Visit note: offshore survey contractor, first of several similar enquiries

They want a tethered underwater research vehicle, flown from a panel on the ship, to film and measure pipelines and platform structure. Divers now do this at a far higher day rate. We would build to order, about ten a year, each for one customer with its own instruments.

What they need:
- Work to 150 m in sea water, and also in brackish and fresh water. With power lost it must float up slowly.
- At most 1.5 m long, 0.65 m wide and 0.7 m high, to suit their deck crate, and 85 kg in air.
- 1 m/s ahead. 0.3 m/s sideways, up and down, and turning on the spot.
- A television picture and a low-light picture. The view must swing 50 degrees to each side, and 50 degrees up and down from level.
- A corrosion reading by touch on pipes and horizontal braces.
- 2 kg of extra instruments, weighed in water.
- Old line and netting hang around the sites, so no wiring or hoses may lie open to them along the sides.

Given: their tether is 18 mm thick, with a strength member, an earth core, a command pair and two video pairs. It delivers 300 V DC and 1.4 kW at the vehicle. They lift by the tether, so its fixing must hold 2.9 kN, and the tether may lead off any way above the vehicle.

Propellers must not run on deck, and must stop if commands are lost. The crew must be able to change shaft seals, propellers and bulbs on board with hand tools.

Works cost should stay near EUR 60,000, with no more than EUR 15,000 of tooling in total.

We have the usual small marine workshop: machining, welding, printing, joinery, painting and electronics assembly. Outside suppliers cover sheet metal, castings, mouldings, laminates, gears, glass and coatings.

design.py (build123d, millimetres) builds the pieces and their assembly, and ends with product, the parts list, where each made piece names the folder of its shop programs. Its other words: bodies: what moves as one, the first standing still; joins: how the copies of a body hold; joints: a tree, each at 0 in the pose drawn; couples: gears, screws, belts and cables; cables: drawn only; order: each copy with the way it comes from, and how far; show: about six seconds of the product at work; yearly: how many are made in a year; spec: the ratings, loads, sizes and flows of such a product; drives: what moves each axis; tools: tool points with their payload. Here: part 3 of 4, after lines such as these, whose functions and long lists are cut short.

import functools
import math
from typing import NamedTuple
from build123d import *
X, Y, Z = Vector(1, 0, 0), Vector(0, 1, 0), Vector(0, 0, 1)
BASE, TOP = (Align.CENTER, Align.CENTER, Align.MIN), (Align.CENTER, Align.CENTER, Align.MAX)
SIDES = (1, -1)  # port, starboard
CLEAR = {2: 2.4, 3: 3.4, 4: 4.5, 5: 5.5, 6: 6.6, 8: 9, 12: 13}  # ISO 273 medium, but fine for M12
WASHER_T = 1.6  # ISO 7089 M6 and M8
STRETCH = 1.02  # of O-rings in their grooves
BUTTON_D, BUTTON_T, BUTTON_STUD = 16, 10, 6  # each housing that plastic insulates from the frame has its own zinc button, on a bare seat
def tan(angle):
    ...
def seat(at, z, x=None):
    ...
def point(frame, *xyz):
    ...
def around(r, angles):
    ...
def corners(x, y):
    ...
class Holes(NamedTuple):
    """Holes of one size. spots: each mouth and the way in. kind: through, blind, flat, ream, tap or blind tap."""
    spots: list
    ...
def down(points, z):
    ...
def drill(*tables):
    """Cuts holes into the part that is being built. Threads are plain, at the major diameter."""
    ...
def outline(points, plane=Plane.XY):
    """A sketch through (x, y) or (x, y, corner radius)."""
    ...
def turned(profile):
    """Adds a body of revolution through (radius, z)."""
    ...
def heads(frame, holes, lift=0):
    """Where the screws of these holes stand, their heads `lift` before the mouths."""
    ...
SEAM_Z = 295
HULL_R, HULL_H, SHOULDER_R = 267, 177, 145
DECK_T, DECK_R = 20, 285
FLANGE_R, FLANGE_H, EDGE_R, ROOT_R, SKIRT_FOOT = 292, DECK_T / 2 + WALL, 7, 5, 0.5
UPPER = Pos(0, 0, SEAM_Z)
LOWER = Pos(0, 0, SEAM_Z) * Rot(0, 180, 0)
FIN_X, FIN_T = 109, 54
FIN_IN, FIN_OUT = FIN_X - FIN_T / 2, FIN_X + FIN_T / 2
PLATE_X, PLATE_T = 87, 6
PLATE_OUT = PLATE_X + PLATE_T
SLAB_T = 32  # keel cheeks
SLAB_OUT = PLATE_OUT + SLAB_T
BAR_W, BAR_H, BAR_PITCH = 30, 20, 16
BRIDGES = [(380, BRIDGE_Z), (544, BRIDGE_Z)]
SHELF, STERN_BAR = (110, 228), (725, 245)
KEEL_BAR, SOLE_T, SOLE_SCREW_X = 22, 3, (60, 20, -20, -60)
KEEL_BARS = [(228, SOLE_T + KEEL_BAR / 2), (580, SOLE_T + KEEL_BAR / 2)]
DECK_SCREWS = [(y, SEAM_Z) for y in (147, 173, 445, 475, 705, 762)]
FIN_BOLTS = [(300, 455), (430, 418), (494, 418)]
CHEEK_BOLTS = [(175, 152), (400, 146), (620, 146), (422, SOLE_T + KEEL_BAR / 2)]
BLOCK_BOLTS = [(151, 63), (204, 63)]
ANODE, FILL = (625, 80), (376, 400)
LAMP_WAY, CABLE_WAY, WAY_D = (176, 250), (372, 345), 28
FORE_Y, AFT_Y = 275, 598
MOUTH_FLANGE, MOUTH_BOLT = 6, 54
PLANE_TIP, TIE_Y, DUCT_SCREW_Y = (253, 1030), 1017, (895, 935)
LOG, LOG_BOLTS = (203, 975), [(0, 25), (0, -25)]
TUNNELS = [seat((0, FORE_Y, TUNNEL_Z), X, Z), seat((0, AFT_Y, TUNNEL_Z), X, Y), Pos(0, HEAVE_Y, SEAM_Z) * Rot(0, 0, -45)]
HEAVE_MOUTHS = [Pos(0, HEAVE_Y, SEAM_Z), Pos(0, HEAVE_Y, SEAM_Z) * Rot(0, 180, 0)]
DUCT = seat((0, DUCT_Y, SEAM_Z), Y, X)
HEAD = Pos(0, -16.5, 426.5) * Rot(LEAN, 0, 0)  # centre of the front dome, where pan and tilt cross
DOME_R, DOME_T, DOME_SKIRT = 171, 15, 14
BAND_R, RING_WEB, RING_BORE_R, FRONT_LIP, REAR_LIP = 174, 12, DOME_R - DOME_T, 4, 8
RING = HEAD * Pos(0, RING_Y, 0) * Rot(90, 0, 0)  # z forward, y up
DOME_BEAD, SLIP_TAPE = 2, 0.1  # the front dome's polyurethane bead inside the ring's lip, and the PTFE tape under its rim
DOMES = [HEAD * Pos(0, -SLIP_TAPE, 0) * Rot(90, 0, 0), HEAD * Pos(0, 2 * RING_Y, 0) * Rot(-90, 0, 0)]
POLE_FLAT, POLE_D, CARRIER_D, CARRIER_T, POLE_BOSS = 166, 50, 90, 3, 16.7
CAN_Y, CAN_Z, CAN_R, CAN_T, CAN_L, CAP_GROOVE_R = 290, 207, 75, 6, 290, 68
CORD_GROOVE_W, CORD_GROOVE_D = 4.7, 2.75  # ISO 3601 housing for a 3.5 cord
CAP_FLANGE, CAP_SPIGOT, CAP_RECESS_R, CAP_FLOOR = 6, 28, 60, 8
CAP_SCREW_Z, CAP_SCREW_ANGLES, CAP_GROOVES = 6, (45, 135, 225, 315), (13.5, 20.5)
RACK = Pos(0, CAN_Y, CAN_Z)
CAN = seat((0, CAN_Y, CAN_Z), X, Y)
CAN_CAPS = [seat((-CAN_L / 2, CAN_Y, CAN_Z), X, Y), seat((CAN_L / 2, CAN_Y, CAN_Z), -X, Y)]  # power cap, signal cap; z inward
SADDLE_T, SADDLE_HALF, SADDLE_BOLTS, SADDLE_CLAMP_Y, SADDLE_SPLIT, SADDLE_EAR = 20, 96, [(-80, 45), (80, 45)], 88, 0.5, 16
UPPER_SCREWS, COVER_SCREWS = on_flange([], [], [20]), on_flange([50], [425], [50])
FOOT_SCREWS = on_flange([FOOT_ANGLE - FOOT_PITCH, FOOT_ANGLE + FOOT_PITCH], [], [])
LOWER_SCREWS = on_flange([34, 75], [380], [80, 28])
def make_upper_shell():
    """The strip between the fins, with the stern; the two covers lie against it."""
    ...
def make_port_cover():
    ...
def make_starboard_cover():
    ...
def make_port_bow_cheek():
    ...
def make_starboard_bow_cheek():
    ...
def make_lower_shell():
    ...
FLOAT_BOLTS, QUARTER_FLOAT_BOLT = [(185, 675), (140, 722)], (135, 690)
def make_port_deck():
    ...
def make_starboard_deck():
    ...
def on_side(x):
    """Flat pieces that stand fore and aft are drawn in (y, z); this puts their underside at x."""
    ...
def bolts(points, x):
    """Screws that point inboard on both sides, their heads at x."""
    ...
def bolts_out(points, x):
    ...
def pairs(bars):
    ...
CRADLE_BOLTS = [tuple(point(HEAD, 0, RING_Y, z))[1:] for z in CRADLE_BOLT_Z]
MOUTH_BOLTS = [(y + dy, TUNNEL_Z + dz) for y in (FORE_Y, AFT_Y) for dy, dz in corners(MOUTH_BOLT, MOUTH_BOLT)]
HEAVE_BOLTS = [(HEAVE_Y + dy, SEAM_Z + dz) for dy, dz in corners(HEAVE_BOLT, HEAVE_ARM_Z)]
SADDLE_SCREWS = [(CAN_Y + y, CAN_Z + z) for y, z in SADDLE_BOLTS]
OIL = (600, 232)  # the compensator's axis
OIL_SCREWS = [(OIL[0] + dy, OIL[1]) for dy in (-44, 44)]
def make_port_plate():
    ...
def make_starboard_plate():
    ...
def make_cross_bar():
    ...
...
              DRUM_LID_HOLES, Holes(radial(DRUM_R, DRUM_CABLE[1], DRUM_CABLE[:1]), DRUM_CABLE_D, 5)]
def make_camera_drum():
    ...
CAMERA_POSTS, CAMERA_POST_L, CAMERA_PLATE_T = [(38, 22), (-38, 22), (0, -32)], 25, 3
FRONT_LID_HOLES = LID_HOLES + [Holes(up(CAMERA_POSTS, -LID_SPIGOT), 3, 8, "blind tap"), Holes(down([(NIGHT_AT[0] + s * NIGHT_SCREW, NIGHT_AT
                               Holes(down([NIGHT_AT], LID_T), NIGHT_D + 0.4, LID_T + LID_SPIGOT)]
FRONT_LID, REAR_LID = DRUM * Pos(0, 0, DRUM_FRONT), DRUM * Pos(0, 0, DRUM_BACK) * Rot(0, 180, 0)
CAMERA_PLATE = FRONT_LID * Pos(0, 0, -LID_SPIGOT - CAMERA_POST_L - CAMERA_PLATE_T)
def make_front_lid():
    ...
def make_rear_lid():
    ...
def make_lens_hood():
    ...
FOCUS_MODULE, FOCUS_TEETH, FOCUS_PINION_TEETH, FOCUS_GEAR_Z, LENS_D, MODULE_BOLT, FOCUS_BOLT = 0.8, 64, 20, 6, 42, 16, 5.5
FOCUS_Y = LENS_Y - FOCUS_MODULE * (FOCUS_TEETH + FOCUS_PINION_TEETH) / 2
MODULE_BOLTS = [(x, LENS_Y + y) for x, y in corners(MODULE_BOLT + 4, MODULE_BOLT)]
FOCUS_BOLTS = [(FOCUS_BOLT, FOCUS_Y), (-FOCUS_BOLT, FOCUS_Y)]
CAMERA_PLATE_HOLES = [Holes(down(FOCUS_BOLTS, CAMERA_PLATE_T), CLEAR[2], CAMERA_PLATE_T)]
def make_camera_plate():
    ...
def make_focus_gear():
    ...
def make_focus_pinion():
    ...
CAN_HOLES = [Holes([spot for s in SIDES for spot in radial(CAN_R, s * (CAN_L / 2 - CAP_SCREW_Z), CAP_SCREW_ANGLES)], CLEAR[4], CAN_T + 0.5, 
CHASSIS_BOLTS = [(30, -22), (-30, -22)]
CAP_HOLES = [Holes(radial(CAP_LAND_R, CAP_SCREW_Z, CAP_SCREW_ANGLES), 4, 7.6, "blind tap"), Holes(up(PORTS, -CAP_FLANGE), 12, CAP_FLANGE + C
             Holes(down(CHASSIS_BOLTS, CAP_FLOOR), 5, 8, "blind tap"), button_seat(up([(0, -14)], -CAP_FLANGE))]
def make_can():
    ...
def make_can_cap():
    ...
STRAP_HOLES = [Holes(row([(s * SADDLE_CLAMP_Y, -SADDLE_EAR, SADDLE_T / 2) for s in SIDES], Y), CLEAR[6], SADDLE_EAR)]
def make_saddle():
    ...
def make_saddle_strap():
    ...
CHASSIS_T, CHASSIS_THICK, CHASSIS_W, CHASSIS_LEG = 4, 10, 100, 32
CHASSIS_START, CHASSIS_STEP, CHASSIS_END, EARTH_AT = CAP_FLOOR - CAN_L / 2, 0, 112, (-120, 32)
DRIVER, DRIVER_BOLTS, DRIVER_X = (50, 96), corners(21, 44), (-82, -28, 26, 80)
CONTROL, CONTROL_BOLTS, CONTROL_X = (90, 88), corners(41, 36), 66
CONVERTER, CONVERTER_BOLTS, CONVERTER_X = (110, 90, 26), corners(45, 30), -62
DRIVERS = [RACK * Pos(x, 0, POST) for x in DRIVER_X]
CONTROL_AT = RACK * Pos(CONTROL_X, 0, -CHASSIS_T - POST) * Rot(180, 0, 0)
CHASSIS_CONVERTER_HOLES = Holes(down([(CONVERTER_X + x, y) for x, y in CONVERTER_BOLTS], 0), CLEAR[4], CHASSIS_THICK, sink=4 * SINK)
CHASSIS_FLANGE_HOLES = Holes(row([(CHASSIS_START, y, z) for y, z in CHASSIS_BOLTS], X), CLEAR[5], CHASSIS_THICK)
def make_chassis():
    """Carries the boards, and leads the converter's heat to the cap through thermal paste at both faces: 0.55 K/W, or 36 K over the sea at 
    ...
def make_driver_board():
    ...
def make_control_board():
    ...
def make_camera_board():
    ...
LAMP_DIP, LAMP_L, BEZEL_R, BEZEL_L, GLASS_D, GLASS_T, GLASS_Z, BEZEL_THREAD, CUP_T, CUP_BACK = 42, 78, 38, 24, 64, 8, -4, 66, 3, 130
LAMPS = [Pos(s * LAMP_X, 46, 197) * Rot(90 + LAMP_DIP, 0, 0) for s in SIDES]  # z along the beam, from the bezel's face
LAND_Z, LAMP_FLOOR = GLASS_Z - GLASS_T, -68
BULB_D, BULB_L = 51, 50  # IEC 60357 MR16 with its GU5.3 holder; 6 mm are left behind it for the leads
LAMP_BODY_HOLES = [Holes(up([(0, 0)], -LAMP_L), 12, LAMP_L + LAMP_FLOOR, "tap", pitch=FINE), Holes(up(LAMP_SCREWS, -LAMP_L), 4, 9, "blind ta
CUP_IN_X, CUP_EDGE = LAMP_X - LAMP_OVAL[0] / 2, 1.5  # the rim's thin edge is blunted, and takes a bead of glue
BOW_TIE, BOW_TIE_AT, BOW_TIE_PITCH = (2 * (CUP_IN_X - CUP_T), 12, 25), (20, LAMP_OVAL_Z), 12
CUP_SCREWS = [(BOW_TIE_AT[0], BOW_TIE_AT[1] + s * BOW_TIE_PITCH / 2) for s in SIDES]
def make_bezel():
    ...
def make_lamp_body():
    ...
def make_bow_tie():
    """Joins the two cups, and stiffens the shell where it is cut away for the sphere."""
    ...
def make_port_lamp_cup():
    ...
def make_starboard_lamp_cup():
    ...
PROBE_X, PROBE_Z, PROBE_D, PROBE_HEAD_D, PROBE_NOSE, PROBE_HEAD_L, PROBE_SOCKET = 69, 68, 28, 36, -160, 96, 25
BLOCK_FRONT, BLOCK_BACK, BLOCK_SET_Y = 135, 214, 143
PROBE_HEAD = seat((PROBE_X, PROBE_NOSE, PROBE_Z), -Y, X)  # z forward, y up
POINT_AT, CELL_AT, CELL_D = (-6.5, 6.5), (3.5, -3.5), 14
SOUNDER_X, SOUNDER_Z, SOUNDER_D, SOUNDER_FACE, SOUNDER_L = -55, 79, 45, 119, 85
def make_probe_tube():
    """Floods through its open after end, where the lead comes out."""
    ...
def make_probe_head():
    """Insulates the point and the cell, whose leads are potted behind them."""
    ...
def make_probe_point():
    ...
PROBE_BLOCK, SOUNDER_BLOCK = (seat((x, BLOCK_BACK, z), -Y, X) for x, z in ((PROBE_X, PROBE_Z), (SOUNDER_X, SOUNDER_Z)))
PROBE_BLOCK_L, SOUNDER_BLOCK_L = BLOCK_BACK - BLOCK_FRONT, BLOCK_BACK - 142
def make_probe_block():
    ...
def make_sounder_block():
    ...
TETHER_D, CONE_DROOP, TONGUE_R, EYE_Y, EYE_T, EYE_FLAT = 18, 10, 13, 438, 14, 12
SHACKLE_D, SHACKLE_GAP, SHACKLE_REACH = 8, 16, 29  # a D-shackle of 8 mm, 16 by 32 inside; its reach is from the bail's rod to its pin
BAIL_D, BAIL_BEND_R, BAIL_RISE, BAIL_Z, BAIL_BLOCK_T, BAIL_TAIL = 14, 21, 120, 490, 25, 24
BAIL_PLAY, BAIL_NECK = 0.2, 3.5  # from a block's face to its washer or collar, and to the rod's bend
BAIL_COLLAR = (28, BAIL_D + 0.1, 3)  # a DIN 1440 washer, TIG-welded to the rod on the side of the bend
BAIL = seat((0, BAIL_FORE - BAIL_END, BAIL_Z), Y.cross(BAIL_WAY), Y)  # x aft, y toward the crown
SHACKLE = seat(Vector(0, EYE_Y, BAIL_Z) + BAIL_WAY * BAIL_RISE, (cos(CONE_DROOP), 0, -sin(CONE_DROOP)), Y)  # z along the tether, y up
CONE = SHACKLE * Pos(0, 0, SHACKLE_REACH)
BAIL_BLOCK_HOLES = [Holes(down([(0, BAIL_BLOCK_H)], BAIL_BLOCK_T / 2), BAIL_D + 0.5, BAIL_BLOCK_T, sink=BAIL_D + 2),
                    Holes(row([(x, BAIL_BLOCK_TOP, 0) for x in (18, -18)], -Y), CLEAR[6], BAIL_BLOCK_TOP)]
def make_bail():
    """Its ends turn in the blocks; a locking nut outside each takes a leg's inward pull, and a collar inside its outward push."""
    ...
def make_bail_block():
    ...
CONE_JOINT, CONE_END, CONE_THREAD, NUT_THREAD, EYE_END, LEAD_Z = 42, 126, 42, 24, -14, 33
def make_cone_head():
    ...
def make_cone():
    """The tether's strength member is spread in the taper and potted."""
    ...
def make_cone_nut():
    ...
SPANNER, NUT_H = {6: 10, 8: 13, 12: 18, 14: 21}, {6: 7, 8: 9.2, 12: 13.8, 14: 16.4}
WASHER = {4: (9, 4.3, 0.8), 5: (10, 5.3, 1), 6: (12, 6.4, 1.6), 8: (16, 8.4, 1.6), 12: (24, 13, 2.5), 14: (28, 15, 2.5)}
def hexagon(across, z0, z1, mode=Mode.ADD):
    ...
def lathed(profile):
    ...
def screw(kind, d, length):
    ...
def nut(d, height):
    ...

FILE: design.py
def wing_nut(d):
    with BuildPart() as part:
        turned([(0, 0), (d, 0), (0.8 * d, 1.3 * d), (0, 1.3 * d)])
        for s in SIDES:
            wing = [(0.7, 0.4), (1.9, 1.2), (2.5, 2.3), (1.7, 2.6), (0.7, 1.3)]
            extrude(outline([(s * d * u, d * v) for u, v in wing], Plane.XZ), 0.2 * d, both=True)
        Cylinder(d / 2, 3 * d, mode=Mode.SUBTRACT)
    return part.part


def fitting(thread, length, across, hex_h, body):
    """A threaded stem under a hexagon, with a turned body on it."""
    with BuildPart() as part:
        turned([(0, -length), (thread / 2, -length), (thread / 2, hex_h), *body])
        hexagon(across, 0, hex_h)
    return part.part


def standard(name):
    kind, size = name.split()
    a, b, *_ = [float(n) for n in size.lstrip("M").split("x")] + [0]
    if kind == "ORING":
        return Torus((a * STRETCH + b) / 2, b / 2)
    if kind == "GLAND":
        return fitting(a, 8, 15, 3.5, [(8.3, 5.5), (8.3, 16), (6, GLAND_H), (0, GLAND_H)]) - Cylinder(2.9, 60)
    if kind == "INSERT":
        return lathed([(a / 2, -b), (a / 2 + 0.5, -b), (a / 2 + 0.5, 0), (a / 2, 0)])
    if kind == "DIN315":
        return wing_nut(a)
    if kind == "ISO2338":
        return Cylinder(a / 2, b, align=BASE)
    if kind == "ISO7089":
        return tube(*WASHER[a])
    if kind == "ISO7040":
        return nut(a, NUT_H[a])
    return screw(kind, a, b)


def inner_ring(outside, bore, width, ring):
    return tube(ring, bore, width)


def outer_ring(outside, bore, width, ring):
    return tube(outside, ring + 0.2, width)


# ================================================================== bought units
GLAND_H, CONNECTOR_H, CONNECTOR_STEM, LAMP_STEM, NIPPLE_H, BARB, FILL_STEM = 22, 30, 16, 9, 13, 10, 18
HARNESS, HARNESS_FOOT = (46, 14, 28), 4
GEARMOTOR_BOX, GEARMOTOR_SHAFT, GEARMOTOR_END = (32, 46, 25), 22, 62
MODULE_L, FOCUS_MOTOR_L, NIGHT_L, NIGHT_FLANGE = 40, 42, 58, 2.5
OIL_D, OIL_L, OIL_FLANGE, OIL_PORTS = 70, 84, 6, [*around(20, (45, 135, 225, 315)), (0, 0)]
LOG_FLANGE, LOG_TOP, COMPASS_R, COMPASS_H = 4, 50, 19, 20
ANODE_T, ANODE_WEB, EARTH_TAG_T, EARTH_TAG_L, FLOAT_WASHER, TRUNNION_SPACER = 15, 10.5, 0.8, 14, (18, 6.4, 1.6), 5


def stator(t):
    r, bore = t.stator_d / 2, t.rotor_d / 2 + 0.6
    return lathed([(bore, -WINDING), (r - 2.5, -WINDING), (r - 2.5, 0), (r, 0), (r, t.stack), (r - 2.5, t.stack), (r - 2.5, t.stack + WINDING), (bore, t.stack + WINDING)])


def rotor(t):
    return tube(t.rotor_d, t.collar_d + 0.04, t.stack)


def shaft_seal(t):
    r, s = t.seal_d / 2 + 0.1, t.shaft_d / 2  # ISO 6194 press allowance
    return lathed([(r, 0), (r, SEAL_W), (s + 0.5, SEAL_W), (s + 0.5, 4), (s - 0.15, 2), (s + 1, 1), (s + 2, 1), (s + 2, SEAL_W - 1.5), (r - 1.5, SEAL_W - 1.5), (r - 1.5, 0)])


def connector(d=15, stem=CONNECTOR_STEM):
    return fitting(12, stem, 19, 6, [(d / 2, 6), (d / 2, 20), (5, CONNECTOR_H), (0, CONNECTOR_H)])


def harness_connector():
    """Socket and plug, mated."""
    with BuildPart() as part:
        with BuildSketch():
            RectangleRounded(74, HARNESS[1], 3)
            with Locations(*[(x, 0) for x, _ in CHASSIS_BOLTS]):
                Circle(CLEAR[5] / 2, mode=Mode.SUBTRACT)
        extrude(amount=HARNESS_FOOT)
        Box(*HARNESS, align=BASE)
    return part.part


def water_switch():
    return fitting(12, CONNECTOR_STEM, 19, 6, [(7, 6), (7, 16), (2, 18), (2, 24), (0, 24)])


def fill_valve():
    return fitting(10, FILL_STEM, 17, 5, [(6, 5), (6, 14), (7.5, 14), (7.5, 24), (0, 24)])


def bleed_screw():
    return fitting(4, 6, 7, 3.5, [(0, 3.5)])


def button_anode():
    r = BUTTON_D / 2
    return lathed([(0, -BUTTON_STUD), (2, -BUTTON_STUD), (2, 0), (r, 0), (r, BUTTON_T, 2), (0, BUTTON_T)])


def depth_sensor():
    return fitting(12, CONNECTOR_STEM, 19, 8, [(8, 8), (8, 14), (2, 14), (2, 10), (0, 10)])


def vent_plug():
    return fitting(12, CONNECTOR_STEM, 19, 6, [(5, 6), (5, 12), (0, 12)])


def dome_seal():
    """Bonds to the front dome's step and the ring's lip, both primed; the sea presses it on the web."""
    return tube(2 * LIP_R, 2 * (LIP_R - DOME_BEAD), FRONT_LIP - SLIP_TAPE)


def purge_plug():
    return fitting(6, 6, 10, 4, [(0, 4)])


def nipple():
    return fitting(5, 5, 8, 4, [(4, 4), (4, BARB), (1.5, BARB), (1.5, NIPPLE_H), (0, NIPPLE_H)]) - Cylinder(1, 40)


def gearmotor_case():
    w, l, h = GEARMOTOR_BOX
    with BuildPart() as part:
        with BuildSketch():
            with Locations((0, l / 2 - 15)):
                RectangleRounded(w, l, 3)
        extrude(amount=-h)
        with BuildSketch(Plane.XZ):
            with Locations((0, -h / 2)):
                Circle(12)
        extrude(amount=-GEARMOTOR_END)
        drill(Holes(down(MOTOR_BOLTS, 0), 3, 7, "flat"), Holes(down([(0, 0)], 0), 6.05, 20, "flat"))
    return part.part


def gearmotor_shaft():
    with BuildPart() as part:
        turned([(0, -19.8), (3, -19.8), (3, GEARMOTOR_SHAFT), (0, GEARMOTOR_SHAFT)])
        with Locations((2.5, 0, 5)):
            Box(1, 6, GEARMOTOR_SHAFT, align=(Align.MIN, Align.CENTER, Align.MIN), mode=Mode.SUBTRACT)
    return part.part


def focus_motor_case():
    with BuildPart() as part:
        Cylinder(8, FOCUS_MOTOR_L, align=TOP)
        drill(Holes(down([(x, 0) for x, _ in FOCUS_BOLTS], 0), 2, 4, "flat"), Holes(down([(0, 0)], 0), 3.05, 10, "flat"))
    return part.part


def focus_motor_shaft():
    return lathed([(0, -9.8), (1.5, -9.8), (1.5, FOCUS_GEAR_Z + GEAR_T), (0, FOCUS_GEAR_Z + GEAR_T)])


def camera_module():
    with BuildPart() as part:
        Box(48, 40, MODULE_L, align=TOP)
        Cylinder(15, CAMERA_PLATE_T, align=BASE)
        drill(Holes(down([(x, y - LENS_Y) for x, y in MODULE_BOLTS], 0), 3, 7, "flat"), Holes(down([(0, 0)], CAMERA_PLATE_T), 25.4, 12, "flat"))
    return part.part


def lens_barrel():
    """C mount, 1 in by 32."""
    return lathed([(0, -4), (12.7, -4), (12.7, 0), (19, 0), (19, 2), (17, 2), (17, 20), (20, 20), (20, 50), (18, 50), (16, 47), (0, 49)])


def lens_ring():
    return tube(LENS_D, 34.1, 17.8)


def night_camera():
    """Goes in through the front lid; its flange is screwed on the lid's face."""
    r, f = NIGHT_D / 2, NIGHT_FLANGE
    with BuildPart() as part:
        turned([(0, -NIGHT_L), (r, -NIGHT_L), (r, 0), (18, 0), (18, f), (9, f), (8, f - 1), (0, f - 1)])
        drill(Holes(down([(s * NIGHT_SCREW, 0) for s in SIDES], f), CLEAR[3], f))
    return part.part


def shoulder_screw(d, length, thread, thread_l, head, head_h):
    with BuildPart() as part:
        turned([(0, -length - thread_l), (thread / 2, -length - thread_l), (thread / 2, -length), (d / 2 - 0.01, -length), (d / 2 - 0.01, 0), (head / 2, 0), (head / 2, head_h), (0, head_h)])
        hexagon(d / 2, 0.4 * head_h, head_h, Mode.SUBTRACT)
    return part.part


def shackle():
    """The bow, about the bail's rod; the pin passes its upper eye and screws into the lower."""
    r, legs = SHACKLE_D / 2, (SHACKLE_GAP + SHACKLE_D) / 2
    crown = SHACKLE_GAP / 2 - BAIL_D / 2 - 0.05
    with BuildPart() as part:
        with BuildLine(Plane.YZ) as path:
            Line((legs, SHACKLE_REACH), (legs, crown))
            ThreePointArc((legs, crown), (0, crown - legs), (-legs, crown))
            Line((-legs, crown), (-legs, SHACKLE_REACH))
        with BuildSketch(Plane.XY.offset(SHACKLE_REACH)):
            with Locations((0, legs)):
                Circle(r - 0.1)
        sweep(path=path.wire())
        for s, hole in zip(SIDES, (SHACKLE_D + 0.3, SHACKLE_D)):
            with Locations(seat((0, s * legs, SHACKLE_REACH), Y)):
                Cylinder(SHACKLE_D, SHACKLE_D)
                Cylinder(hole / 2, SHACKLE_D, mode=Mode.SUBTRACT)
    return part.part


def shackle_pin():
    r, length = SHACKLE_D / 2, SHACKLE_GAP + 2 * SHACKLE_D
    with BuildPart() as part:
        turned([(0, -length), (r, -length), (r, 0), (6, 0), (6, 2), (0, 2)])
        with BuildSketch(Plane.XZ):
            with Locations((0, 5.5)):
                Circle(5)
                Circle(1.5, mode=Mode.SUBTRACT)
        extrude(amount=2, both=True)
    return part.part


def converter():
    with BuildPart() as part:
        Box(*CONVERTER, align=TOP)
        drill(Holes(down(CONVERTER_BOLTS, 0), 4, 8, "flat"))
    return part.part


def earth_tag():
    with BuildPart() as part:
        with BuildSketch():
            Circle(4.5)
            Rectangle(4, EARTH_TAG_L, align=(Align.CENTER, Align.MAX))
            Circle(2.15, mode=Mode.SUBTRACT)
        extrude(amount=EARTH_TAG_T)
        with Locations((0, 3 - EARTH_TAG_L, 0)):
            Box(4, 6, 4, align=BASE)
    return part.part


def leak_probe():
    return Box(12, 6, 3, align=BASE)


def compensator():
    with BuildPart() as part:
        with BuildSketch():
            RectangleRounded(104, 40, 8)
            with Locations(*[(y - OIL[0], 0) for y, _ in OIL_SCREWS]):
                Circle(CLEAR[6] / 2, mode=Mode.SUBTRACT)
        extrude(amount=OIL_FLANGE)
        turned([(0, 0), (OIL_D / 2, 0), (OIL_D / 2, OIL_L, 4), (0, OIL_L)])
        drill(Holes(down(OIL_PORTS, OIL_L), 5, 8, "flat"))
    return part.part


def grommet(hole, wall, bore):
    r, lip = hole / 2, hole / 2 + 1.5
    return lathed([(bore / 2, -1.5), (lip, -1.5), (lip, 0), (r, 0), (r, wall), (lip, wall), (lip, wall + 1.5), (bore / 2, wall + 1.5)])


def strain_relief():
    """Fills the cone's taper; a pull on the tether wedges it tighter."""
    r = TETHER_D / 2 + 0.05
    return lathed([(r, 66), (20.2, 66), (11.2, 104), (11.2, 113), (r, 113)])


def anode():
    return lathed([(3.3, 0), (25, 0), (22, ANODE_T), (7, ANODE_T), (7, ANODE_WEB), (3.3, ANODE_WEB)])


def bulb():
    """MR16, with its holder."""
    return lathed([(0, -BULB_L), (8.5, -BULB_L), (8.5, -40), (6, -40), (6, -32), (17, -20), (23, -3), (BULB_D / 2, -3), (BULB_D / 2, -0.2), (22, -0.2), (15.5, -19), (4, -28), (4, -14), (0, -11)])


def reference_cell():
    return lathed([(0, -21), (CELL_D / 2, -21), (CELL_D / 2, 2), (CELL_D / 2 - 1, 3), (0, 3)])


def sounder():
    return lathed([(0, -SOUNDER_L), (SOUNDER_D / 2, -SOUNDER_L), (SOUNDER_D / 2, -1.5), (SOUNDER_D / 2 - 1.5, 0), (0, 0)])


def speed_log():
    with BuildPart() as part:
        turned([(0, -55), (19, -55, 3), (19, 0), (30, 0), (30, LOG_FLANGE), (16, LOG_FLANGE), (6, LOG_TOP - 6), (5, LOG_TOP), (0, LOG_TOP)])
        drill(Holes(down(LOG_BOLTS, LOG_FLANGE), CLEAR[4], LOG_FLANGE))
    return part.part

def compass():
    with BuildPart() as part:
        turned([(0, 0), (30, 0), (30, LOG_FLANGE), (COMPASS_R, LOG_FLANGE), (COMPASS_R, COMPASS_H, 3), (0, COMPASS_H)])
        drill(Holes(down(LOG_BOLTS, LOG_FLANGE), CLEAR[4], LOG_FLANGE))
    return part.part


def flasher():
    return lathed([(0, 0), (BEACON_D / 2, 0), (BEACON_D / 2, 38), (11, 38), (11, 62, 10), (0, 62)])


# ================================================================== where the copies stand
def each(frames, *offset):
    return [frame * Pos(*offset) for frame in frames]


def on(frames, holes, lift=0):
    return [place for frame in frames for place in heads(frame, holes, lift)]


def behind(frames, holes, gap):
    """Screws that go into these holes from the far side, their heads `gap` beyond the mouths."""
    return [frame * seat(at + along * gap, along) for frame in frames for at, along in holes.spots]


def slabs(thick):
    return [on_side(PLATE_OUT), on_side(-PLATE_OUT - thick)]


FLIP = Rot(180, 0, 0)
PODS = SMALL_PODS + LARGE_PODS
POD_SIZES = [SMALL] * len(SMALL_PODS) + [LARGE]
BARS = [Pos(0, y, z) for y, z in (*BRIDGES, SHELF, STERN_BAR)]
KEEL_BAR_PLACES = [Pos(0, y, z) for y, z in KEEL_BARS]
BALLAST_PLACES = [Pos(0, SHELF[0], SHELF[1] - BAR_H / 2 - (k + 1) * BALLAST[2]) * Rot(0, 0, 180 * (k >= BALLAST_COUNT - BALLAST_TURNED)) * Pos(0, -BALLAST_AHEAD) for k in range(BALLAST_COUNT)]
TRIM_STACKS = each(KEEL_BAR_PLACES, 0, 0, KEEL_BAR / 2)
TRIM_WEIGHTS = [stack * Pos(0, 0, k * TRIM_T) for stack, count in zip(TRIM_STACKS, TRIM_COUNTS) for k in range(count)]
UNDER_DECK, ON_DECK = SEAM_Z - DECK_T / 2, SEAM_Z + DECK_T / 2
UPPER_FLOATS, QUARTER_FLOATS = ([Pos(0, 0, top - FLOAT_T), Pos(0, 0, top) * Rot(0, 180, 0)] for top in (UNDER_DECK, ON_DECK + FLOAT_T))
FLOAT_WASHERS = [seat((s * x, y, SEAM_Z + side * (DECK_T / 2 + FLOAT_T)), side * Z) for side, spots in ((-1, FLOAT_BOLTS), (1, [QUARTER_FLOAT_BOLT])) for s in SIDES for x, y in spots]
SADDLES = each(slabs(SADDLE_T), CAN_Y, CAN_Z)
STRUTS = heads(LARGE_PODS[0], pod_holes(LARGE)[0])
PAN_FOOT, PAN_PLATE, TILT_PLATE_AT = HEAD * Pos(0, 0, PAN_FOOT_TOP), HEAD * Pos(0, 0, MOTOR_PLATE_Z), HEAD * on_side(FORK_OUT)
PAN_RETAINER = PAN_WHEEL * Pos(0, 0, SPINDLE_END) * FLIP
PAN_BEARING_AT = PAN_FOOT * Pos(0, 0, -PAN_BEARING[2])
TILT_GROMMET = TILT_PLATE_AT * Pos(*TILT_LEAD)
FIN_WASHERS = bolts(FIN_BOLTS, FIN_OUT)
CHAFE_PLATES = [seat((s * FIN_X, EYE_Y - CHAFE_L / 2, FIN_TOP - FIN_CROWN_R), Y, -X) * Rot(0, 0, 90 - CHAFE_ARC / 2) for s in SIDES]
TRUNNION_X = DRUM_FLAT + GEAR_T + TRUNNION_SPACER + TRUNNION_BEARING[2]
TRUNNIONS = [HEAD * seat((s * TRUNNION_X, 0, 0), s * X) for s in SIDES]
TRUNNION_SPACERS = [TRUNNIONS[k] * Pos(0, 0, -TRUNNION_BEARING[2] - n * TRUNNION_SPACER) for k, n in ((0, 1), (1, 2), (1, 1))]
MESH = Rot(0, 0, 180 / PINION_TEETH)
MOTOR_SHAFTS = [PAN_MOTOR * MESH, TILT_MOTOR * MESH]
PINIONS = [MOTOR_SHAFTS[0] * Pos(0, 0, GEARMOTOR_SHAFT - PINION_L), MOTOR_SHAFTS[1] * Pos(0, 0, FORK_OUT + MOTOR_PLATE_T - DRUM_FLAT) * FLIP]
LENS, FOCUS_MOTOR = CAMERA_PLATE * Pos(0, LENS_Y, CAMERA_PLATE_T), CAMERA_PLATE * Pos(0, FOCUS_Y, 0)
DRUM_GROMMET = heads(DRUM, DRUM_HOLES[-1], DRUM_BORE_R - DRUM_R - 0.2)[0]
NIGHT_CAMERA = FRONT_LID * Pos(*NIGHT_AT, LID_T)
POWER_PORTS, SIGNAL_PORTS = (heads(cap, CAP_HOLES[1]) for cap in CAN_CAPS)
HARNESS_AT = CAN_CAPS[1] * Pos(0, CHASSIS_BOLTS[0][1], CAP_FLOOR)
SPHERE_PORT, LAMP_PORTS = POLE * Pos(0, 0, PENETRATOR_T), [lamp * seat((0, 0, -LAMP_L), -Z) for lamp in LAMPS]
EARTH, LEAK_PROBE = RACK * Pos(*EARTH_AT), CAN_CAPS[1] * Pos(0, CAP_RECESS_R + 4, CAP_SPIGOT)
CONVERTER_AT = RACK * Pos(CONVERTER_X, 0, -CHASSIS_THICK)
COMPENSATOR = seat((PLATE_X, *OIL), -X, Y)
ANODES = bolts_out([ANODE], PLATE_X)  # on patches that are left bare of anodising
LOG_AT, COMPASS_AT = (Pos(s * LOG[0], LOG[1], ON_DECK) for s in SIDES)  # the compass lies over half a metre from the can's currents
FILL_AT = seat((PLATE_OUT, *FILL), X)
BAIL_BLOCKS = [seat((0, y, SEAM_Z + HULL_H), s * Y, -s * X) for s, (y, _) in zip(SIDES, BRIDGES)]
BAIL_WASHERS = [seat((0, y - s * (BAIL_BLOCK_T / 2 + BAIL_PLAY), BAIL_Z), -s * Y) for s, (y, _) in zip(SIDES, BRIDGES)]
BAIL_COLLARS = [seat((0, y + s * (BAIL_BLOCK_T / 2 + BAIL_PLAY), BAIL_Z), s * Y) for s, (y, _) in zip(SIDES, BRIDGES)]
SHACKLE_PIN = CONE * seat((0, SHACKLE_GAP / 2 + SHACKLE_D, 0), Y, Z)
CAGE_HOOPS = [Pos(0, BEACON_Y, CAGE_FOOT + k * CAGE_WIRE) * Rot(0, 0, 45 + 90 * k) * seat((-CAGE_R, 0, 0), Y, Z) for k in (0, 1)]
SLEEVES = [Pos(0, y, PYLON_FOOT) for y in TAIL_BOLT_Y]
BOARDS = [(board, DRIVER_BOLTS) for board in DRIVERS] + [(CONTROL_AT, CONTROL_BOLTS), (CAMERA_BOARD_AT, corners(CAMERA_BOARD_PITCH, CAMERA_BOARD_PITCH))]
BOARD_POSTS = [board * Pos(*bolt, -POST) for board, bolts_ in BOARDS for bolt in bolts_]
GLANDS, BLEED_SCREWS, POD_BUTTONS = ([pod * seat((*t.on_cap(turn)[0], -POD_CAP_T), -Z) for pod, t in zip(PODS, POD_SIZES)] for turn in (0, BLEED_TURN, BUTTON_TURN))
BUTTONS = POD_BUTTONS + on(CAN_CAPS, CAP_HOLES[-1]) + on(LAMPS, LAMP_BODY_HOLES[-1]) + heads(POLE, PENETRATOR_HOLES[-1])
NIPPLES = [pod * seat((0, 0, -POD_CAP_T), -Z) for pod in PODS] + [COMPENSATOR * Pos(*p, OIL_L) for p in OIL_PORTS]
KEEL_SIDE_BOLTS = CHEEK_BOLTS[3:] + BLOCK_BOLTS
NUT_SAG = 0.15  # flat nuts and heads stand off the duct's hollow wall by this


def bearings(pods, t):
    return [pod * Pos(0, 0, z) for pod in pods for z in (t.bearing_z, t.spigot - t.bearing[1])]


def shims(pods, t, bore):
    return placed(tube(t.bearing[0] - 0.1, bore, SHIM_T), each(pods, 0, 0, t.spigot - t.bearing[1] - SHIM_T))


def bearing_size(t):
    return t.bearing[0], t.shaft_d, *t.bearing[1:]


def drive_pins(pods, t):
    return [pod * seat((-t.pin[1] / 2, 0, t.hub_z + 1 + t.pin[0] / 2), X) for pod in pods]


HARDWARE = {  # A4 stainless steel; screws that go into metal are set with medium threadlocker, but none is used on the acrylic
    "Shelf screw": ("ISO4762 M6x20", bolts(pairs([SHELF]) + CRADLE_BOLTS, PLATE_OUT)),
    "Stern bar screw": ("ISO10642 M6x20", bolts(pairs([STERN_BAR]), PLATE_OUT)),
    "Deck screw": ("ISO4762 M6x30", bolts_out(DECK_SCREWS, PLATE_X)),
    "Bridge screw": ("ISO4762 M6x20", bolts(pairs(BRIDGES), PLATE_OUT)),
    "Fin screw": ("ISO4762 M6x55", each(FIN_WASHERS, 0, 0, WASHER_T)),
    "Cheek washer": ("ISO7089 M6", bolts(CHEEK_BOLTS[:3], SLAB_OUT)),
    "Cheek screw": ("ISO7380 M6x40", bolts(CHEEK_BOLTS[:3], SLAB_OUT + WASHER_T)),
    "Keel washer": ("ISO7089 M6", bolts(KEEL_BARS + KEEL_SIDE_BOLTS, SLAB_OUT)),
    "Keel bar bolt": ("ISO4017 M6x50", bolts(KEEL_BARS, SLAB_OUT + WASHER_T)),
    "Keel bolt": ("ISO4017 M6x40", bolts(KEEL_SIDE_BOLTS, SLAB_OUT + WASHER_T)),
    "Sole screw": ("ISO10642 M4x16", heads(Location(), SOLE_HOLES[0])),
    "Ballast washer": ("ISO7089 M6", behind(BALLAST_PLACES[-1:], BALLAST_HOLES[0], BALLAST[2])),
    "Ballast screw": ("ISO4762 M6x90", behind(BALLAST_PLACES[-1:], BALLAST_HOLES[0], BALLAST[2] + WASHER_T)),
    "Trim stud": (f"ROD M8x{TRIM_STUD}", each(TRIM_STACKS, 0, 0, TRIM_STUD - KEEL_BAR + 2)),
    "Trim nut": ("DIN315 M8", [stack * Pos(0, 0, count * TRIM_T) for stack, count in zip(TRIM_STACKS, TRIM_COUNTS)]),
    "Float screw": ("ISO4762 M6x80", each(FLOAT_WASHERS, 0, 0, WASHER_T)),
    "Anode screw": ("ISO4762 M6x16", each(ANODES, 0, 0, ANODE_WEB)),
    "Compensator screw": ("ISO4762 M6x12", bolts_out(OIL_SCREWS, PLATE_X - OIL_FLANGE)[:2]),
    "Mouth washer": ("ISO7089 M5", bolts(MOUTH_BOLTS, PLATE_OUT + MOUTH_FLANGE)),
    "Mouth screw": ("ISO4762 M5x12", bolts(MOUTH_BOLTS, PLATE_OUT + MOUTH_FLANGE + WASHER[5][2])),
    "Heave insert": ("INSERT M5x10", on(HEAVE_MOUTHS, HEAVE_MOUTH_HOLES[0])),
    "Heave screw": ("ISO10642 M5x16", bolts(HEAVE_BOLTS, PLATE_OUT)),
    "Vane screw": ("ISO4762 M4x30", on(TUNNELS, TUNNEL_HOLES[1])),
    "Pod cap screw": ("ISO10642 M3x10", [at for pod, t in zip(PODS, POD_SIZES) for at in heads(pod, pod_holes(t)[1])]),
    "Tunnel pod O-ring": ("ORING 44x2", each(SMALL_PODS, 0, 0, SMALL.groove_z + POD_GROOVE_W / 2)),
    "Stern pod O-ring": ("ORING 75x2", each(LARGE_PODS, 0, 0, LARGE.groove_z + POD_GROOVE_W / 2)),
    "Tunnel drive pin": ("ISO2338 3x18", drive_pins(SMALL_PODS, SMALL)),
    "Stern drive pin": ("ISO2338 4x26", drive_pins(LARGE_PODS, LARGE)),
    "Tunnel propeller washer": ("ISO7089 M8", each(SMALL_PODS, 0, 0, SMALL.nut_z)),
    "Stern propeller washer": ("ISO7089 M12", each(LARGE_PODS, 0, 0, LARGE.nut_z)),
    "Tunnel propeller nut": ("ISO7040 M8", each(SMALL_PODS, 0, 0, SMALL.nut_z + WASHER[8][2])),
    "Stern propeller nut": ("ISO7040 M12", each(LARGE_PODS, 0, 0, LARGE.nut_z + WASHER[12][2])),
    "Gland": ("GLAND M12", GLANDS),
    "Strut screw": ("ISO7380 M6x12", heads(DUCT, DUCT_STRUT_HOLES)),
    "Duct screw": ("ISO7380 M6x25", [seat((s * (DUCT_IN - NUT_SAG), y, SEAM_Z), -s * X) for s in SIDES for y in DUCT_SCREW_Y]),
    "Plane bolt": ("ISO4762 M6x130", bolts([(TIE_Y, SEAM_Z)], PLANE_TIP[0])),
    "Tail washer": ("ISO7089 M6", [Pos(0, y, SLEEVE_TOP) for y in TAIL_BOLT_Y]),
    "Tail rod": ("ROD M6x170", [Pos(0, y, SLEEVE_TOP + 10.5) for y in TAIL_BOLT_Y]),
    "Tail nut": ("ISO7040 M6", [Pos(0, y, SLEEVE_TOP + WASHER_T) for y in TAIL_BOLT_Y]),
    "Duct nut": ("ISO7040 M6", [seat((0, y, SEAM_Z + DUCT_IN - NUT_SAG), -Z) for y in TAIL_BOLT_Y] + bolts_out([(TIE_Y, SEAM_Z)], DUCT_IN - NUT_SAG)),
    "Log screw": ("ISO4762 M4x16", [at * Pos(*p, LOG_FLANGE) for at in (LOG_AT, COMPASS_AT) for p in LOG_BOLTS]),
    "Upper shell screw": ("ISO7380 M5x20", [UPPER * Pos(*p, FLANGE_H) for p in UPPER_SCREWS]),
    "Cover screw": ("ISO7380 M5x20", [UPPER * Pos(*p, FLANGE_H) for p in COVER_SCREWS]),
    "Lower shell screw": ("ISO7380 M5x20", [LOWER * Pos(*p, FLANGE_H) for p in LOWER_SCREWS]),
    "Guard screw": ("ISO7380 M5x20", [UPPER * Pos(*p, FLANGE_H + FOOT_T) for p in FOOT_SCREWS]),
    "Bail washer": ("ISO7089 M6", on(BAIL_BLOCKS, BAIL_BLOCK_HOLES[1])),
    "Bail screw": ("ISO4762 M6x55", on(BAIL_BLOCKS, BAIL_BLOCK_HOLES[1], WASHER_T)),
    "Bail end washer": (f"ISO7089 M{BAIL_D}", BAIL_WASHERS),
    "Bail nut": (f"ISO7040 M{BAIL_D}", each(BAIL_WASHERS, 0, 0, WASHER[BAIL_D][2])),
    "Dome O-ring": ("ORING 315x2.5", [RING * Pos(0, 0, (FACE_GROOVE_D - RING_WEB) / 2)]),
    "Dome screw": ("ISO10642 M2x8", heads(RING, RING_DOME_HOLES)),
    "Sphere screw": ("ISO4762 M6x45", heads(RING, CRADLE_HOLES[0])),
    "Penetrator O-ring": ("ORING 44x3", [POLE * Pos(0, 0, -6)]),
    "Carrier screw": ("ISO7380 M4x10", heads(POLE, PENETRATOR_HOLES[1], CARRIER_T)),
    "Board screw": ("ISO4762 M3x10", each(BOARD_POSTS, 0, 0, POST + BOARD_T)),
    "Pan foot screw": ("ISO4762 M4x16", heads(PAN_FOOT, PAN_FOOT_HOLES[1])),
    "Retainer screw": ("ISO10642 M5x12", heads(PAN_RETAINER, RETAINER_HOLES[0])),
    "Fork screw": ("ISO10642 M4x10", heads(FORK, FORK_HOLES[2])),
    "Pan post screw": ("ISO4762 M4x25", heads(PAN_FOOT, PAN_FOOT_HOLES[0], MOTOR_POST + MOTOR_PLATE_T)),
    "Gearmotor screw": ("ISO10642 M3x8", heads(PAN_PLATE, PAN_PLATE_HOLES[0]) + heads(TILT_PLATE_AT, TILT_PLATE_HOLES[0])),
    "Pinion set screw": ("ISO4026 M3x5", on(PINIONS, PINION_HOLES[0])),
    "Tilt plate screw": ("ISO4762 M4x10", heads(FORK, FORK_HOLES[3], MOTOR_PLATE_T)),
    "Side disc screw": ("ISO4762 M3x35", heads(TILT_PLATE_AT, DISC_HOLES[0])),
    "Tilt wheel screw": ("ISO10642 M3x12", heads(TILT_WHEEL, TILT_WHEEL_HOLES[0])),
    "Lid screw": ("ISO10642 M3x8", heads(DRUM, DRUM_LID_HOLES)),
    "Low-light screw": ("ISO4762 M3x8", heads(FRONT_LID, FRONT_LID_HOLES[2], NIGHT_FLANGE)),
    "Camera post screw": ("ISO4762 M3x35", heads(FRONT_LID, FRONT_LID_HOLES[1], CAMERA_POST_L + CAMERA_PLATE_T)),
    "Module screw": ("ISO7380 M3x8", [CAMERA_PLATE * Pos(*p, CAMERA_PLATE_T) for p in MODULE_BOLTS]),
    "Focus motor screw": ("ISO4762 M2x6", heads(CAMERA_PLATE, CAMERA_PLATE_HOLES[0])),
    "Can O-ring": ("ORING 133x3.5", [cap * Pos(0, 0, z + CORD_GROOVE_W / 2) for cap in CAN_CAPS for z in CAP_GROOVES]),
    "Can screw": ("ISO10642 M4x10", heads(CAN, CAN_HOLES[0])),
    "Chassis screw": ("ISO4762 M5x16", behind([RACK], CHASSIS_FLANGE_HOLES, CHASSIS_THICK)),
    "Harness screw": ("ISO4762 M5x10", heads(CAN_CAPS[1], CAP_HOLES[2], HARNESS_FOOT)),
    "Converter screw": ("ISO10642 M4x16", heads(RACK, CHASSIS_CONVERTER_HOLES)),
    "Saddle washer": ("ISO7089 M6", bolts(SADDLE_SCREWS, PLATE_OUT + SADDLE_T)),
    "Saddle screw": ("ISO4762 M6x30", bolts(SADDLE_SCREWS, PLATE_OUT + SADDLE_T + WASHER_T)),
    "Strap screw": ("ISO4762 M6x35", on(SADDLES, STRAP_HOLES[0])),
    "Earth washer": ("ISO7089 M4", each([EARTH], 0, 0, EARTH_TAG_T)),
    "Earth screw": ("ISO4762 M4x6", each([EARTH], 0, 0, EARTH_TAG_T + WASHER[4][2])),
    "Lamp O-ring": ("ORING 55x2", each(LAMPS, 0, 0, LAND_Z - 0.75)),
    "Lamp screw": ("ISO4762 M4x10", on(LAMPS, LAMP_BODY_HOLES[1], CUP_T)),
    "Cup screw": ("ISO7380 M4x12", bolts(CUP_SCREWS, CUP_IN_X)),
    "Instrument set screw": ("ISO4026 M6x8", [PROBE_BLOCK * seat((0, PROBE_D / 2 + 8, BLOCK_BACK - BLOCK_SET_Y), Y), SOUNDER_BLOCK * seat((0, SOUNDER_D / 2 + 8, SOUNDER_BLOCK_L / 2), Y)]),
}


def placed(piece, places):
    return [place * piece for place in places]


def hardware(name):
    return placed(standard(HARDWARE[name][0]), HARDWARE[name][1])


if __name__ == "__main__":
    assembly = Compound(children=[
        UPPER * make_upper_shell(),  # Upper shell-1
        UPPER * make_port_cover(),  # Port cover-1
        UPPER * make_starboard_cover(),  # Starboard cover-1
        UPPER * make_port_bow_cheek(),  # Port bow cheek-1
        UPPER * make_starboard_bow_cheek(),  # Starboard bow cheek-1
        LOWER * make_lower_shell(),  # Lower shell-1
        UPPER * make_port_deck(),  # Port deck-1
        UPPER * make_starboard_deck(),  # Starboard deck-1
        on_side(PLATE_X) * make_port_plate(),  # Port plate-1
        on_side(-PLATE_OUT) * make_starboard_plate(),  # Starboard plate-1
        *placed(grommet(WAY_D, PLATE_T, 22), bolts([LAMP_WAY, CABLE_WAY], PLATE_X)),  # Plate grommet
        *placed(make_cross_bar(), BARS),  # Cross bar
        *placed(make_keel_bar(), KEEL_BAR_PLACES),  # Keel bar
        on_side(FIN_X) * make_port_fin(),  # Port fin-1
        on_side(-FIN_X) * make_starboard_fin(),  # Starboard fin-1
        *placed(make_chafe_plate(), CHAFE_PLATES),  # Chafe plate
        *placed(tube(*FLOAT_WASHER), FIN_WASHERS),  # Fin washer
        *placed(make_keel_cheek(), slabs(SLAB_T)),  # Keel cheek
        Pos(0, 0, 0) * make_sole(),  # Sole-1
        *placed(make_ballast_plate(), BALLAST_PLACES),  # Ballast plate
        *placed(make_trim_weight(), TRIM_WEIGHTS),  # Trim weight
        *placed(make_upper_float(), UPPER_FLOATS),  # Upper float
        *placed(make_quarter_float(), QUARTER_FLOATS),  # Quarter float
        *placed(make_stern_float(), [on_side(-STERN_FLOAT_T), on_side(0)]),  # Stern float
        *placed(tube(*FLOAT_WASHER), FLOAT_WASHERS),  # Float washer
        *placed(anode(), ANODES),  # Anode
        *placed(button_anode(), BUTTONS),  # Button anode
        COMPENSATOR * compensator(),  # Oil compensator-1
        *placed(nipple(), NIPPLES),  # Hose nipple
        FILL_AT * fill_valve(),  # Oil valve-1
        *placed(bleed_screw(), BLEED_SCREWS),  # Bleed screw
        *placed(make_tunnel(), TUNNELS),  # Tunnel
        mouth_place(1, FORE_Y) * make_port_fore_mouth(),  # Port fore mouth-1
        mouth_place(-1, FORE_Y) * make_starboard_fore_mouth(),  # Starboard fore mouth-1
        mouth_place(1, AFT_Y) * make_port_aft_mouth(),  # Port aft mouth-1
        mouth_place(-1, AFT_Y) * make_starboard_aft_mouth(),  # Starboard aft mouth-1
        *placed(make_heave_mouth(), HEAVE_MOUTHS),  # Heave mouth
        *placed(make_tunnel_pod(), SMALL_PODS),  # Tunnel pod
        *placed(make_tunnel_pod_cap(), SMALL_PODS),  # Tunnel pod cap
        *placed(make_tunnel_shaft(), SMALL_PODS),  # Tunnel shaft
        *placed(make_tunnel_propeller(), each(SMALL_PODS, 0, 0, SMALL.hub_z)),  # Tunnel propeller
        *placed(stator(SMALL), each(SMALL_PODS, 0, 0, SMALL.stack_z)),  # Tunnel stator

        *placed(rotor(SMALL), each(SMALL_PODS, 0, 0, SMALL.stack_z)),  # Tunnel rotor
        *placed(inner_ring(*bearing_size(SMALL)), bearings(SMALL_PODS, SMALL)),  # Tunnel bearing inner ring
        *placed(outer_ring(*bearing_size(SMALL)), bearings(SMALL_PODS, SMALL)),  # Tunnel bearing outer ring
        *shims(SMALL_PODS, SMALL, 19),  # Tunnel shim
        *placed(shaft_seal(SMALL), each(SMALL_PODS, 0, 0, SMALL.seal_z)),  # Tunnel shaft seal
        *placed(make_stern_pod(), LARGE_PODS),  # Stern pod
        *placed(make_stern_pod_cap(), LARGE_PODS),  # Stern pod cap
        *placed(make_stern_shaft(), LARGE_PODS),  # Stern shaft
        *placed(make_stern_propeller(), each(LARGE_PODS, 0, 0, LARGE.hub_z)),  # Stern propeller
        *placed(stator(LARGE), each(LARGE_PODS, 0, 0, LARGE.stack_z)),  # Stern stator
        *placed(rotor(LARGE), each(LARGE_PODS, 0, 0, LARGE.stack_z)),  # Stern rotor
        *placed(inner_ring(*bearing_size(LARGE)), bearings(LARGE_PODS, LARGE)),  # Stern bearing inner ring
        *placed(outer_ring(*bearing_size(LARGE)), bearings(LARGE_PODS, LARGE)),  # Stern bearing outer ring
        *shims(LARGE_PODS, LARGE, 22),  # Stern shim
        *placed(shaft_seal(LARGE), each(LARGE_PODS, 0, 0, LARGE.seal_z)),  # Stern shaft seal
        *placed(make_strut(), STRUTS),  # Strut
        DUCT * make_duct(),  # Duct-1
        TAIL * make_tail_plane(),  # Tail plane-1
        TAIL * make_tail_pylon(),  # Tail pylon-1
        *placed(make_tail_sleeve(), SLEEVES),  # Tail sleeve
        Pos(0, BEACON_Y, BEACON_FOOT) * flasher(),  # Flasher-1
        *placed(make_cage_hoop(), CAGE_HOOPS),  # Cage hoop
        LOG_AT * speed_log(),  # Speed log-1
        COMPASS_AT * compass(),  # Compass-1
        HOOP_PLACE * make_guard_hoop(),  # Guard hoop-1
        RAIL_PLACE * make_guard_rail(),  # Guard rail-1
        *placed(make_fore_rib(), [rib_place(s, FORE_RIB_CENTRE, FORE_RIB_R, FORE_RIB_START - RAIL_BUTT) for s in SIDES]),  # Fore rib
        *placed(make_aft_rib(), [rib_place(s, RIB_CENTRE, RIB_R, -AFT_RIB_START) for s in SIDES]),  # Aft rib
        *placed(make_guard_foot(), FEET),  # Guard foot
        DOMES[0] * make_front_dome(),  # Front dome-1
        DOMES[1] * make_rear_dome(),  # Rear dome-1
        RING * make_joint_ring(),  # Joint ring-1
        DOMES[0] * Pos(0, 0, -DOME_SKIRT) * dome_seal(),  # Dome seal-1
        *placed(purge_plug(), heads(RING, RING_PLUG_HOLES)),  # Purge plug
        RING * make_cradle(),  # Cradle-1
        POLE * make_penetrator(),  # Penetrator-1
        CARRIER * make_board_carrier(),  # Board carrier-1
        CAMERA_BOARD_AT * make_camera_board(),  # Camera board-1
        PAN_FOOT * make_pan_foot(),  # Pan foot-1
        PAN_BEARING_AT * inner_ring(*PAN_BEARING),  # Pan bearing inner ring-1
        PAN_BEARING_AT * outer_ring(*PAN_BEARING),  # Pan bearing outer ring-1
        PAN_WHEEL * make_pan_wheel(),  # Pan wheel-1
        PAN_RETAINER * make_pan_retainer(),  # Pan retainer-1
        PAN_PLATE * make_pan_motor_plate(),  # Pan motor plate-1
        *placed(tube(8, 4.3, MOTOR_POST), heads(PAN_FOOT, PAN_FOOT_HOLES[0])),  # Pan post
        *placed(gearmotor_case(), [PAN_MOTOR, TILT_MOTOR]),  # Gearmotor case
        *placed(gearmotor_shaft(), MOTOR_SHAFTS),  # Gearmotor shaft
        *placed(make_pinion(), PINIONS),  # Pinion
        FORK * make_fork(),  # Fork-1
        TILT_PLATE_AT * make_tilt_motor_plate(),  # Tilt motor plate-1
        TILT_GROMMET * grommet(TILT_LEAD_D, MOTOR_PLATE_T, 7.5),  # Tilt grommet-1
        *placed(tube(6, 3.2, DISC_POST), heads(TILT_PLATE_AT, TILT_PLATE_HOLES[1])),  # Side disc post
        TILT_PLATE_AT * make_side_disc(),  # Side disc-1
        *placed(inner_ring(*TRUNNION_BEARING), each(TRUNNIONS, 0, 0, -TRUNNION_BEARING[2])),  # Tilt bearing inner ring
        *placed(outer_ring(*TRUNNION_BEARING), each(TRUNNIONS, 0, 0, -TRUNNION_BEARING[2])),  # Tilt bearing outer ring
        *placed(tube(13, 10.1, TRUNNION_SPACER), TRUNNION_SPACERS),  # Trunnion spacer
        *placed(tube(13, 10.1, SHIM_T), TRUNNIONS),  # Trunnion shim
        *placed(shoulder_screw(10, 16, 8, 13, 16, 7), each(TRUNNIONS, 0, 0, SHIM_T)),  # Trunnion screw
        TILT_WHEEL * make_tilt_wheel(),  # Tilt wheel-1
        DRUM * make_camera_drum(),  # Camera drum-1
        DRUM_GROMMET * grommet(DRUM_CABLE_D, DRUM_R - DRUM_BORE_R + 0.2, 7.5),  # Drum grommet-1
        FRONT_LID * make_front_lid(),  # Front lid-1
        REAR_LID * make_rear_lid(),  # Rear lid-1
        FRONT_LID * Pos(0, LENS_Y, LID_T) * make_lens_hood(),  # Lens hood-1
        CAMERA_PLATE * make_camera_plate(),  # Camera plate-1
        *placed(tube(6, 3.2, CAMERA_POST_L), heads(FRONT_LID, FRONT_LID_HOLES[1])),  # Camera post
        CAMERA_PLATE * Pos(0, LENS_Y, 0) * camera_module(),  # Camera module-1
        LENS * lens_barrel(),  # Lens barrel-1
        LENS * Pos(0, 0, 2.1) * lens_ring(),  # Lens focus ring-1
        CAMERA_PLATE * Pos(0, LENS_Y, FOCUS_GEAR_Z) * make_focus_gear(),  # Focus gear-1
        FOCUS_MOTOR * focus_motor_case(),  # Focus motor case-1
        FOCUS_MOTOR * focus_motor_shaft(),  # Focus motor shaft-1
        FOCUS_MOTOR * Pos(0, 0, FOCUS_GEAR_Z) * Rot(0, 0, 180 / FOCUS_PINION_TEETH) * make_focus_pinion(),  # Focus pinion-1
        NIGHT_CAMERA * night_camera(),  # Low-light camera-1
        CAN * make_can(),  # Can-1
        *placed(make_can_cap(), CAN_CAPS),  # Can cap
        *placed(make_saddle(), SADDLES),  # Saddle
        *placed(make_saddle_strap(), SADDLES),  # Saddle strap
        RACK * make_chassis(),  # Chassis-1
        CONVERTER_AT * converter(),  # Converter-1
        EARTH * earth_tag(),  # Earth tag-1
        LEAK_PROBE * leak_probe(),  # Leak probe-1
        *placed(make_driver_board(), DRIVERS),  # Driver board
        CONTROL_AT * make_control_board(),  # Control board-1
        *placed(tube(6, 3.2, POST), BOARD_POSTS),  # Board spacer
        *placed(connector(), POWER_PORTS[:4]),  # Motor connector
        POWER_PORTS[4] * connector(18),  # Supply connector-1
        *placed(connector(13), [SIGNAL_PORTS[0], SIGNAL_PORTS[4]]),  # Lamp connector
        *placed(connector(13, LAMP_STEM), LAMP_PORTS),  # Lamp inlet connector
        SIGNAL_PORTS[1] * connector(),  # Data connector-1
        SIGNAL_PORTS[5] * connector(16),  # Sphere connector-1
        SPHERE_PORT * connector(16),  # Sphere inlet connector-1
        *placed(connector(14), [SIGNAL_PORTS[2], SIGNAL_PORTS[6], POWER_PORTS[7]]),  # Instrument connector
        SIGNAL_PORTS[3] * connector(14),  # Probe connector-1
        HARNESS_AT * harness_connector(),  # Harness connector-1
        SIGNAL_PORTS[7] * water_switch(),  # Water switch-1
        POWER_PORTS[6] * depth_sensor(),  # Depth sensor-1
        POWER_PORTS[5] * vent_plug(),  # Vent plug-1
        *placed(make_lamp_body(), LAMPS),  # Lamp body
        *placed(make_bezel(), LAMPS),  # Bezel
        *placed(Cylinder(GLASS_D / 2, GLASS_T, align=BASE), each(LAMPS, 0, 0, LAND_Z)),  # Lamp glass
        *placed(bulb(), each(LAMPS, 0, 0, LAND_Z)),  # Halogen bulb
        LAMPS[0] * make_port_lamp_cup(),  # Port lamp cup-1
        LAMPS[1] * make_starboard_lamp_cup(),  # Starboard lamp cup-1
        Pos(0, *BOW_TIE_AT) * make_bow_tie(),  # Bow tie-1
        PROBE_BLOCK * make_probe_block(),  # Probe block-1
        PROBE_BLOCK * make_probe_tube(),  # Probe tube-1
        PROBE_HEAD * make_probe_head(),  # Probe head-1
        PROBE_HEAD * Pos(*POINT_AT) * make_probe_point(),  # Probe point-1
        PROBE_HEAD * Pos(*CELL_AT) * reference_cell(),  # Reference cell-1
        SOUNDER_BLOCK * make_sounder_block(),  # Sounder block-1
        seat((SOUNDER_X, SOUNDER_FACE, SOUNDER_Z), -Y) * sounder(),  # Echo sounder-1
        BAIL * make_bail(),  # Bail-1
        *placed(tube(*BAIL_COLLAR), BAIL_COLLARS),  # Bail collar
        *placed(make_bail_block(), BAIL_BLOCKS),  # Bail block
        SHACKLE * shackle(),  # Shackle-1
        SHACKLE_PIN * shackle_pin(),  # Shackle pin-1
        CONE * make_cone_head(),  # Cone head-1
        CONE * make_cone(),  # Cone-1
        CONE * strain_relief(),  # Strain relief-1
        CONE * Pos(0, 0, CONE_END) * make_cone_nut(),  # Cone nut-1
        *hardware("Shelf screw"),  # Shelf screw
        *hardware("Stern bar screw"),  # Stern bar screw
        *hardware("Deck screw"),  # Deck screw
        *hardware("Bridge screw"),  # Bridge screw
        *hardware("Fin screw"),  # Fin screw
        *hardware("Cheek washer"),  # Cheek washer
        *hardware("Cheek screw"),  # Cheek screw
        *hardware("Keel washer"),  # Keel washer
        *hardware("Keel bar bolt"),  # Keel bar bolt
        *hardware("Keel bolt"),  # Keel bolt
        *hardware("Sole screw"),  # Sole screw
        *hardware("Ballast washer"),  # Ballast washer
        *hardware("Ballast screw"),  # Ballast screw
        *hardware("Trim stud"),  # Trim stud
        *hardware("Trim nut"),  # Trim nut
        *hardware("Float screw"),  # Float screw
        *hardware("Anode screw"),  # Anode screw
        *hardware("Compensator screw"),  # Compensator screw
        *hardware("Mouth washer"),  # Mouth washer
        *hardware("Mouth screw"),  # Mouth screw
        *hardware("Heave insert"),  # Heave insert
        *hardware("Heave screw"),  # Heave screw
        *hardware("Vane screw"),  # Vane screw
        *hardware("Pod cap screw"),  # Pod cap screw
        *hardware("Tunnel pod O-ring"),  # Tunnel pod O-ring
        *hardware("Stern pod O-ring"),  # Stern pod O-ring
        *hardware("Tunnel drive pin"),  # Tunnel drive pin
        *hardware("Stern drive pin"),  # Stern drive pin
        *hardware("Tunnel propeller washer"),  # Tunnel propeller washer
        *hardware("Stern propeller washer"),  # Stern propeller washer
        *hardware("Tunnel propeller nut"),  # Tunnel propeller nut
        *hardware("Stern propeller nut"),  # Stern propeller nut
        *hardware("Gland"),  # Gland
        *hardware("Strut screw"),  # Strut screw
        *hardware("Duct screw"),  # Duct screw
        *hardware("Plane bolt"),  # Plane bolt
        *hardware("Tail washer"),  # Tail washer
        *hardware("Tail rod"),  # Tail rod
        *hardware("Tail nut"),  # Tail nut
        *hardware("Duct nut"),  # Duct nut
        *hardware("Log screw"),  # Log screw
        *hardware("Upper shell screw"),  # Upper shell screw
        *hardware("Cover screw"),  # Cover screw
        *hardware("Lower shell screw"),  # Lower shell screw
        *hardware("Guard screw"),  # Guard screw
        *hardware("Bail washer"),  # Bail washer
        *hardware("Bail screw"),  # Bail screw
        *hardware("Bail end washer"),  # Bail end washer
        *hardware("Bail nut"),  # Bail nut
        *hardware("Dome O-ring"),  # Dome O-ring
        *hardware("Dome screw"),  # Dome screw
        *hardware("Sphere screw"),  # Sphere screw
        *hardware("Penetrator O-ring"),  # Penetrator O-ring
        *hardware("Carrier screw"),  # Carrier screw
        *hardware("Board screw"),  # Board screw
        *hardware("Pan foot screw"),  # Pan foot screw
        *hardware("Retainer screw"),  # Retainer screw
        *hardware("Fork screw"),  # Fork screw
        *hardware("Pan post screw"),  # Pan post screw
        *hardware("Gearmotor screw"),  # Gearmotor screw
        *hardware("Pinion set screw"),  # Pinion set screw
        *hardware("Tilt plate screw"),  # Tilt plate screw
        *hardware("Side disc screw"),  # Side disc screw
        *hardware("Tilt wheel screw"),  # Tilt wheel screw
        *hardware("Lid screw"),  # Lid screw
        *hardware("Low-light screw"),  # Low-light screw
        *hardware("Camera post screw"),  # Camera post screw
        *hardware("Module screw"),  # Module screw
        *hardware("Focus motor screw"),  # Focus motor screw
        *hardware("Can O-ring"),  # Can O-ring
        *hardware("Can screw"),  # Can screw
        *hardware("Chassis screw"),  # Chassis screw
        *hardware("Harness screw"),  # Harness screw
        *hardware("Converter screw"),  # Converter screw
        *hardware("Saddle washer"),  # Saddle washer
        *hardware("Saddle screw"),  # Saddle screw
        *hardware("Strap screw"),  # Strap screw
        *hardware("Earth washer"),  # Earth washer
        *hardware("Earth screw"),  # Earth screw
        *hardware("Lamp O-ring"),  # Lamp O-ring
        *hardware("Lamp screw"),  # Lamp screw
        *hardware("Cup screw"),  # Cup screw
        *hardware("Instrument set screw"),  # Instrument set screw
    ])


# ================================================================== cables and oil hoses
BLACK, PALE, TAPE, HOSE = "black rubber", "#e4e4dc plastic", "#8c8c88 plastic", "#c9b458 plastic"
LEAD_D, HOSE_D, SLEEVING_D, PLUG_H = 5.5, 5, 12, 9


def lead(d, finish, *way_points):
    """A cable along these corners, each rounded as far as its legs allow. A name says which body the next ones belong to."""
    body, stops = "frame", []
    for p in way_points:
        if isinstance(p, str):
            body = p
        else:
            stops.append((body, Vector(p)))
    legs = [b - a for (_, a), (_, b) in zip(stops, stops[1:])]
    need = [0, *[tan(a.get_angle(b) / 2) for a, b in zip(legs, legs[1:])], 0]
    room = [0.98 * leg.length / (a + b + 1e-9) for leg, a, b in zip(legs, need, need[1:])]
    through = [(*stops[0], legs[0])]
    for k, (body, corner) in enumerate(stops[1:-1]):
        reach = min(room[k], room[k + 1], (25 if d > LEAD_D else 5) * d) * need[k + 1]
        through += [(body, corner - legs[k].normalized() * reach, legs[k])] + [(body, corner + legs[k + 1].normalized() * reach, legs[k + 1])] * (reach > 0.1)
    through.append((*stops[-1], legs[-1]))
    return {"d": d, "finish": finish, "through": [[body, [round(v, 2) for v in at], [round(v, 4) for v in heading.normalized()]] for body, at, heading in through]}


def band(cable, k, length, finish):
    """Tape or a tie round a cable, at one of its points."""
    body, at, heading = cable["through"][k]
    return lead(cable["d"] + 1.5, finish, body, *[Vector(at) + Vector(heading) * s * length / 2 for s in SIDES])


def sleeve(cable, first, last, *ties):
    """Braided sleeving over a stretch of a cable, and the ties that hold it."""
    over = cable | {"d": SLEEVING_D, "through": cable["through"][first:last + 1]}
    return [over, *[band(over, k - first, 5, TAPE) for k in ties]]


def within(frame, *points):
    return [point(frame, *p) for p in points]
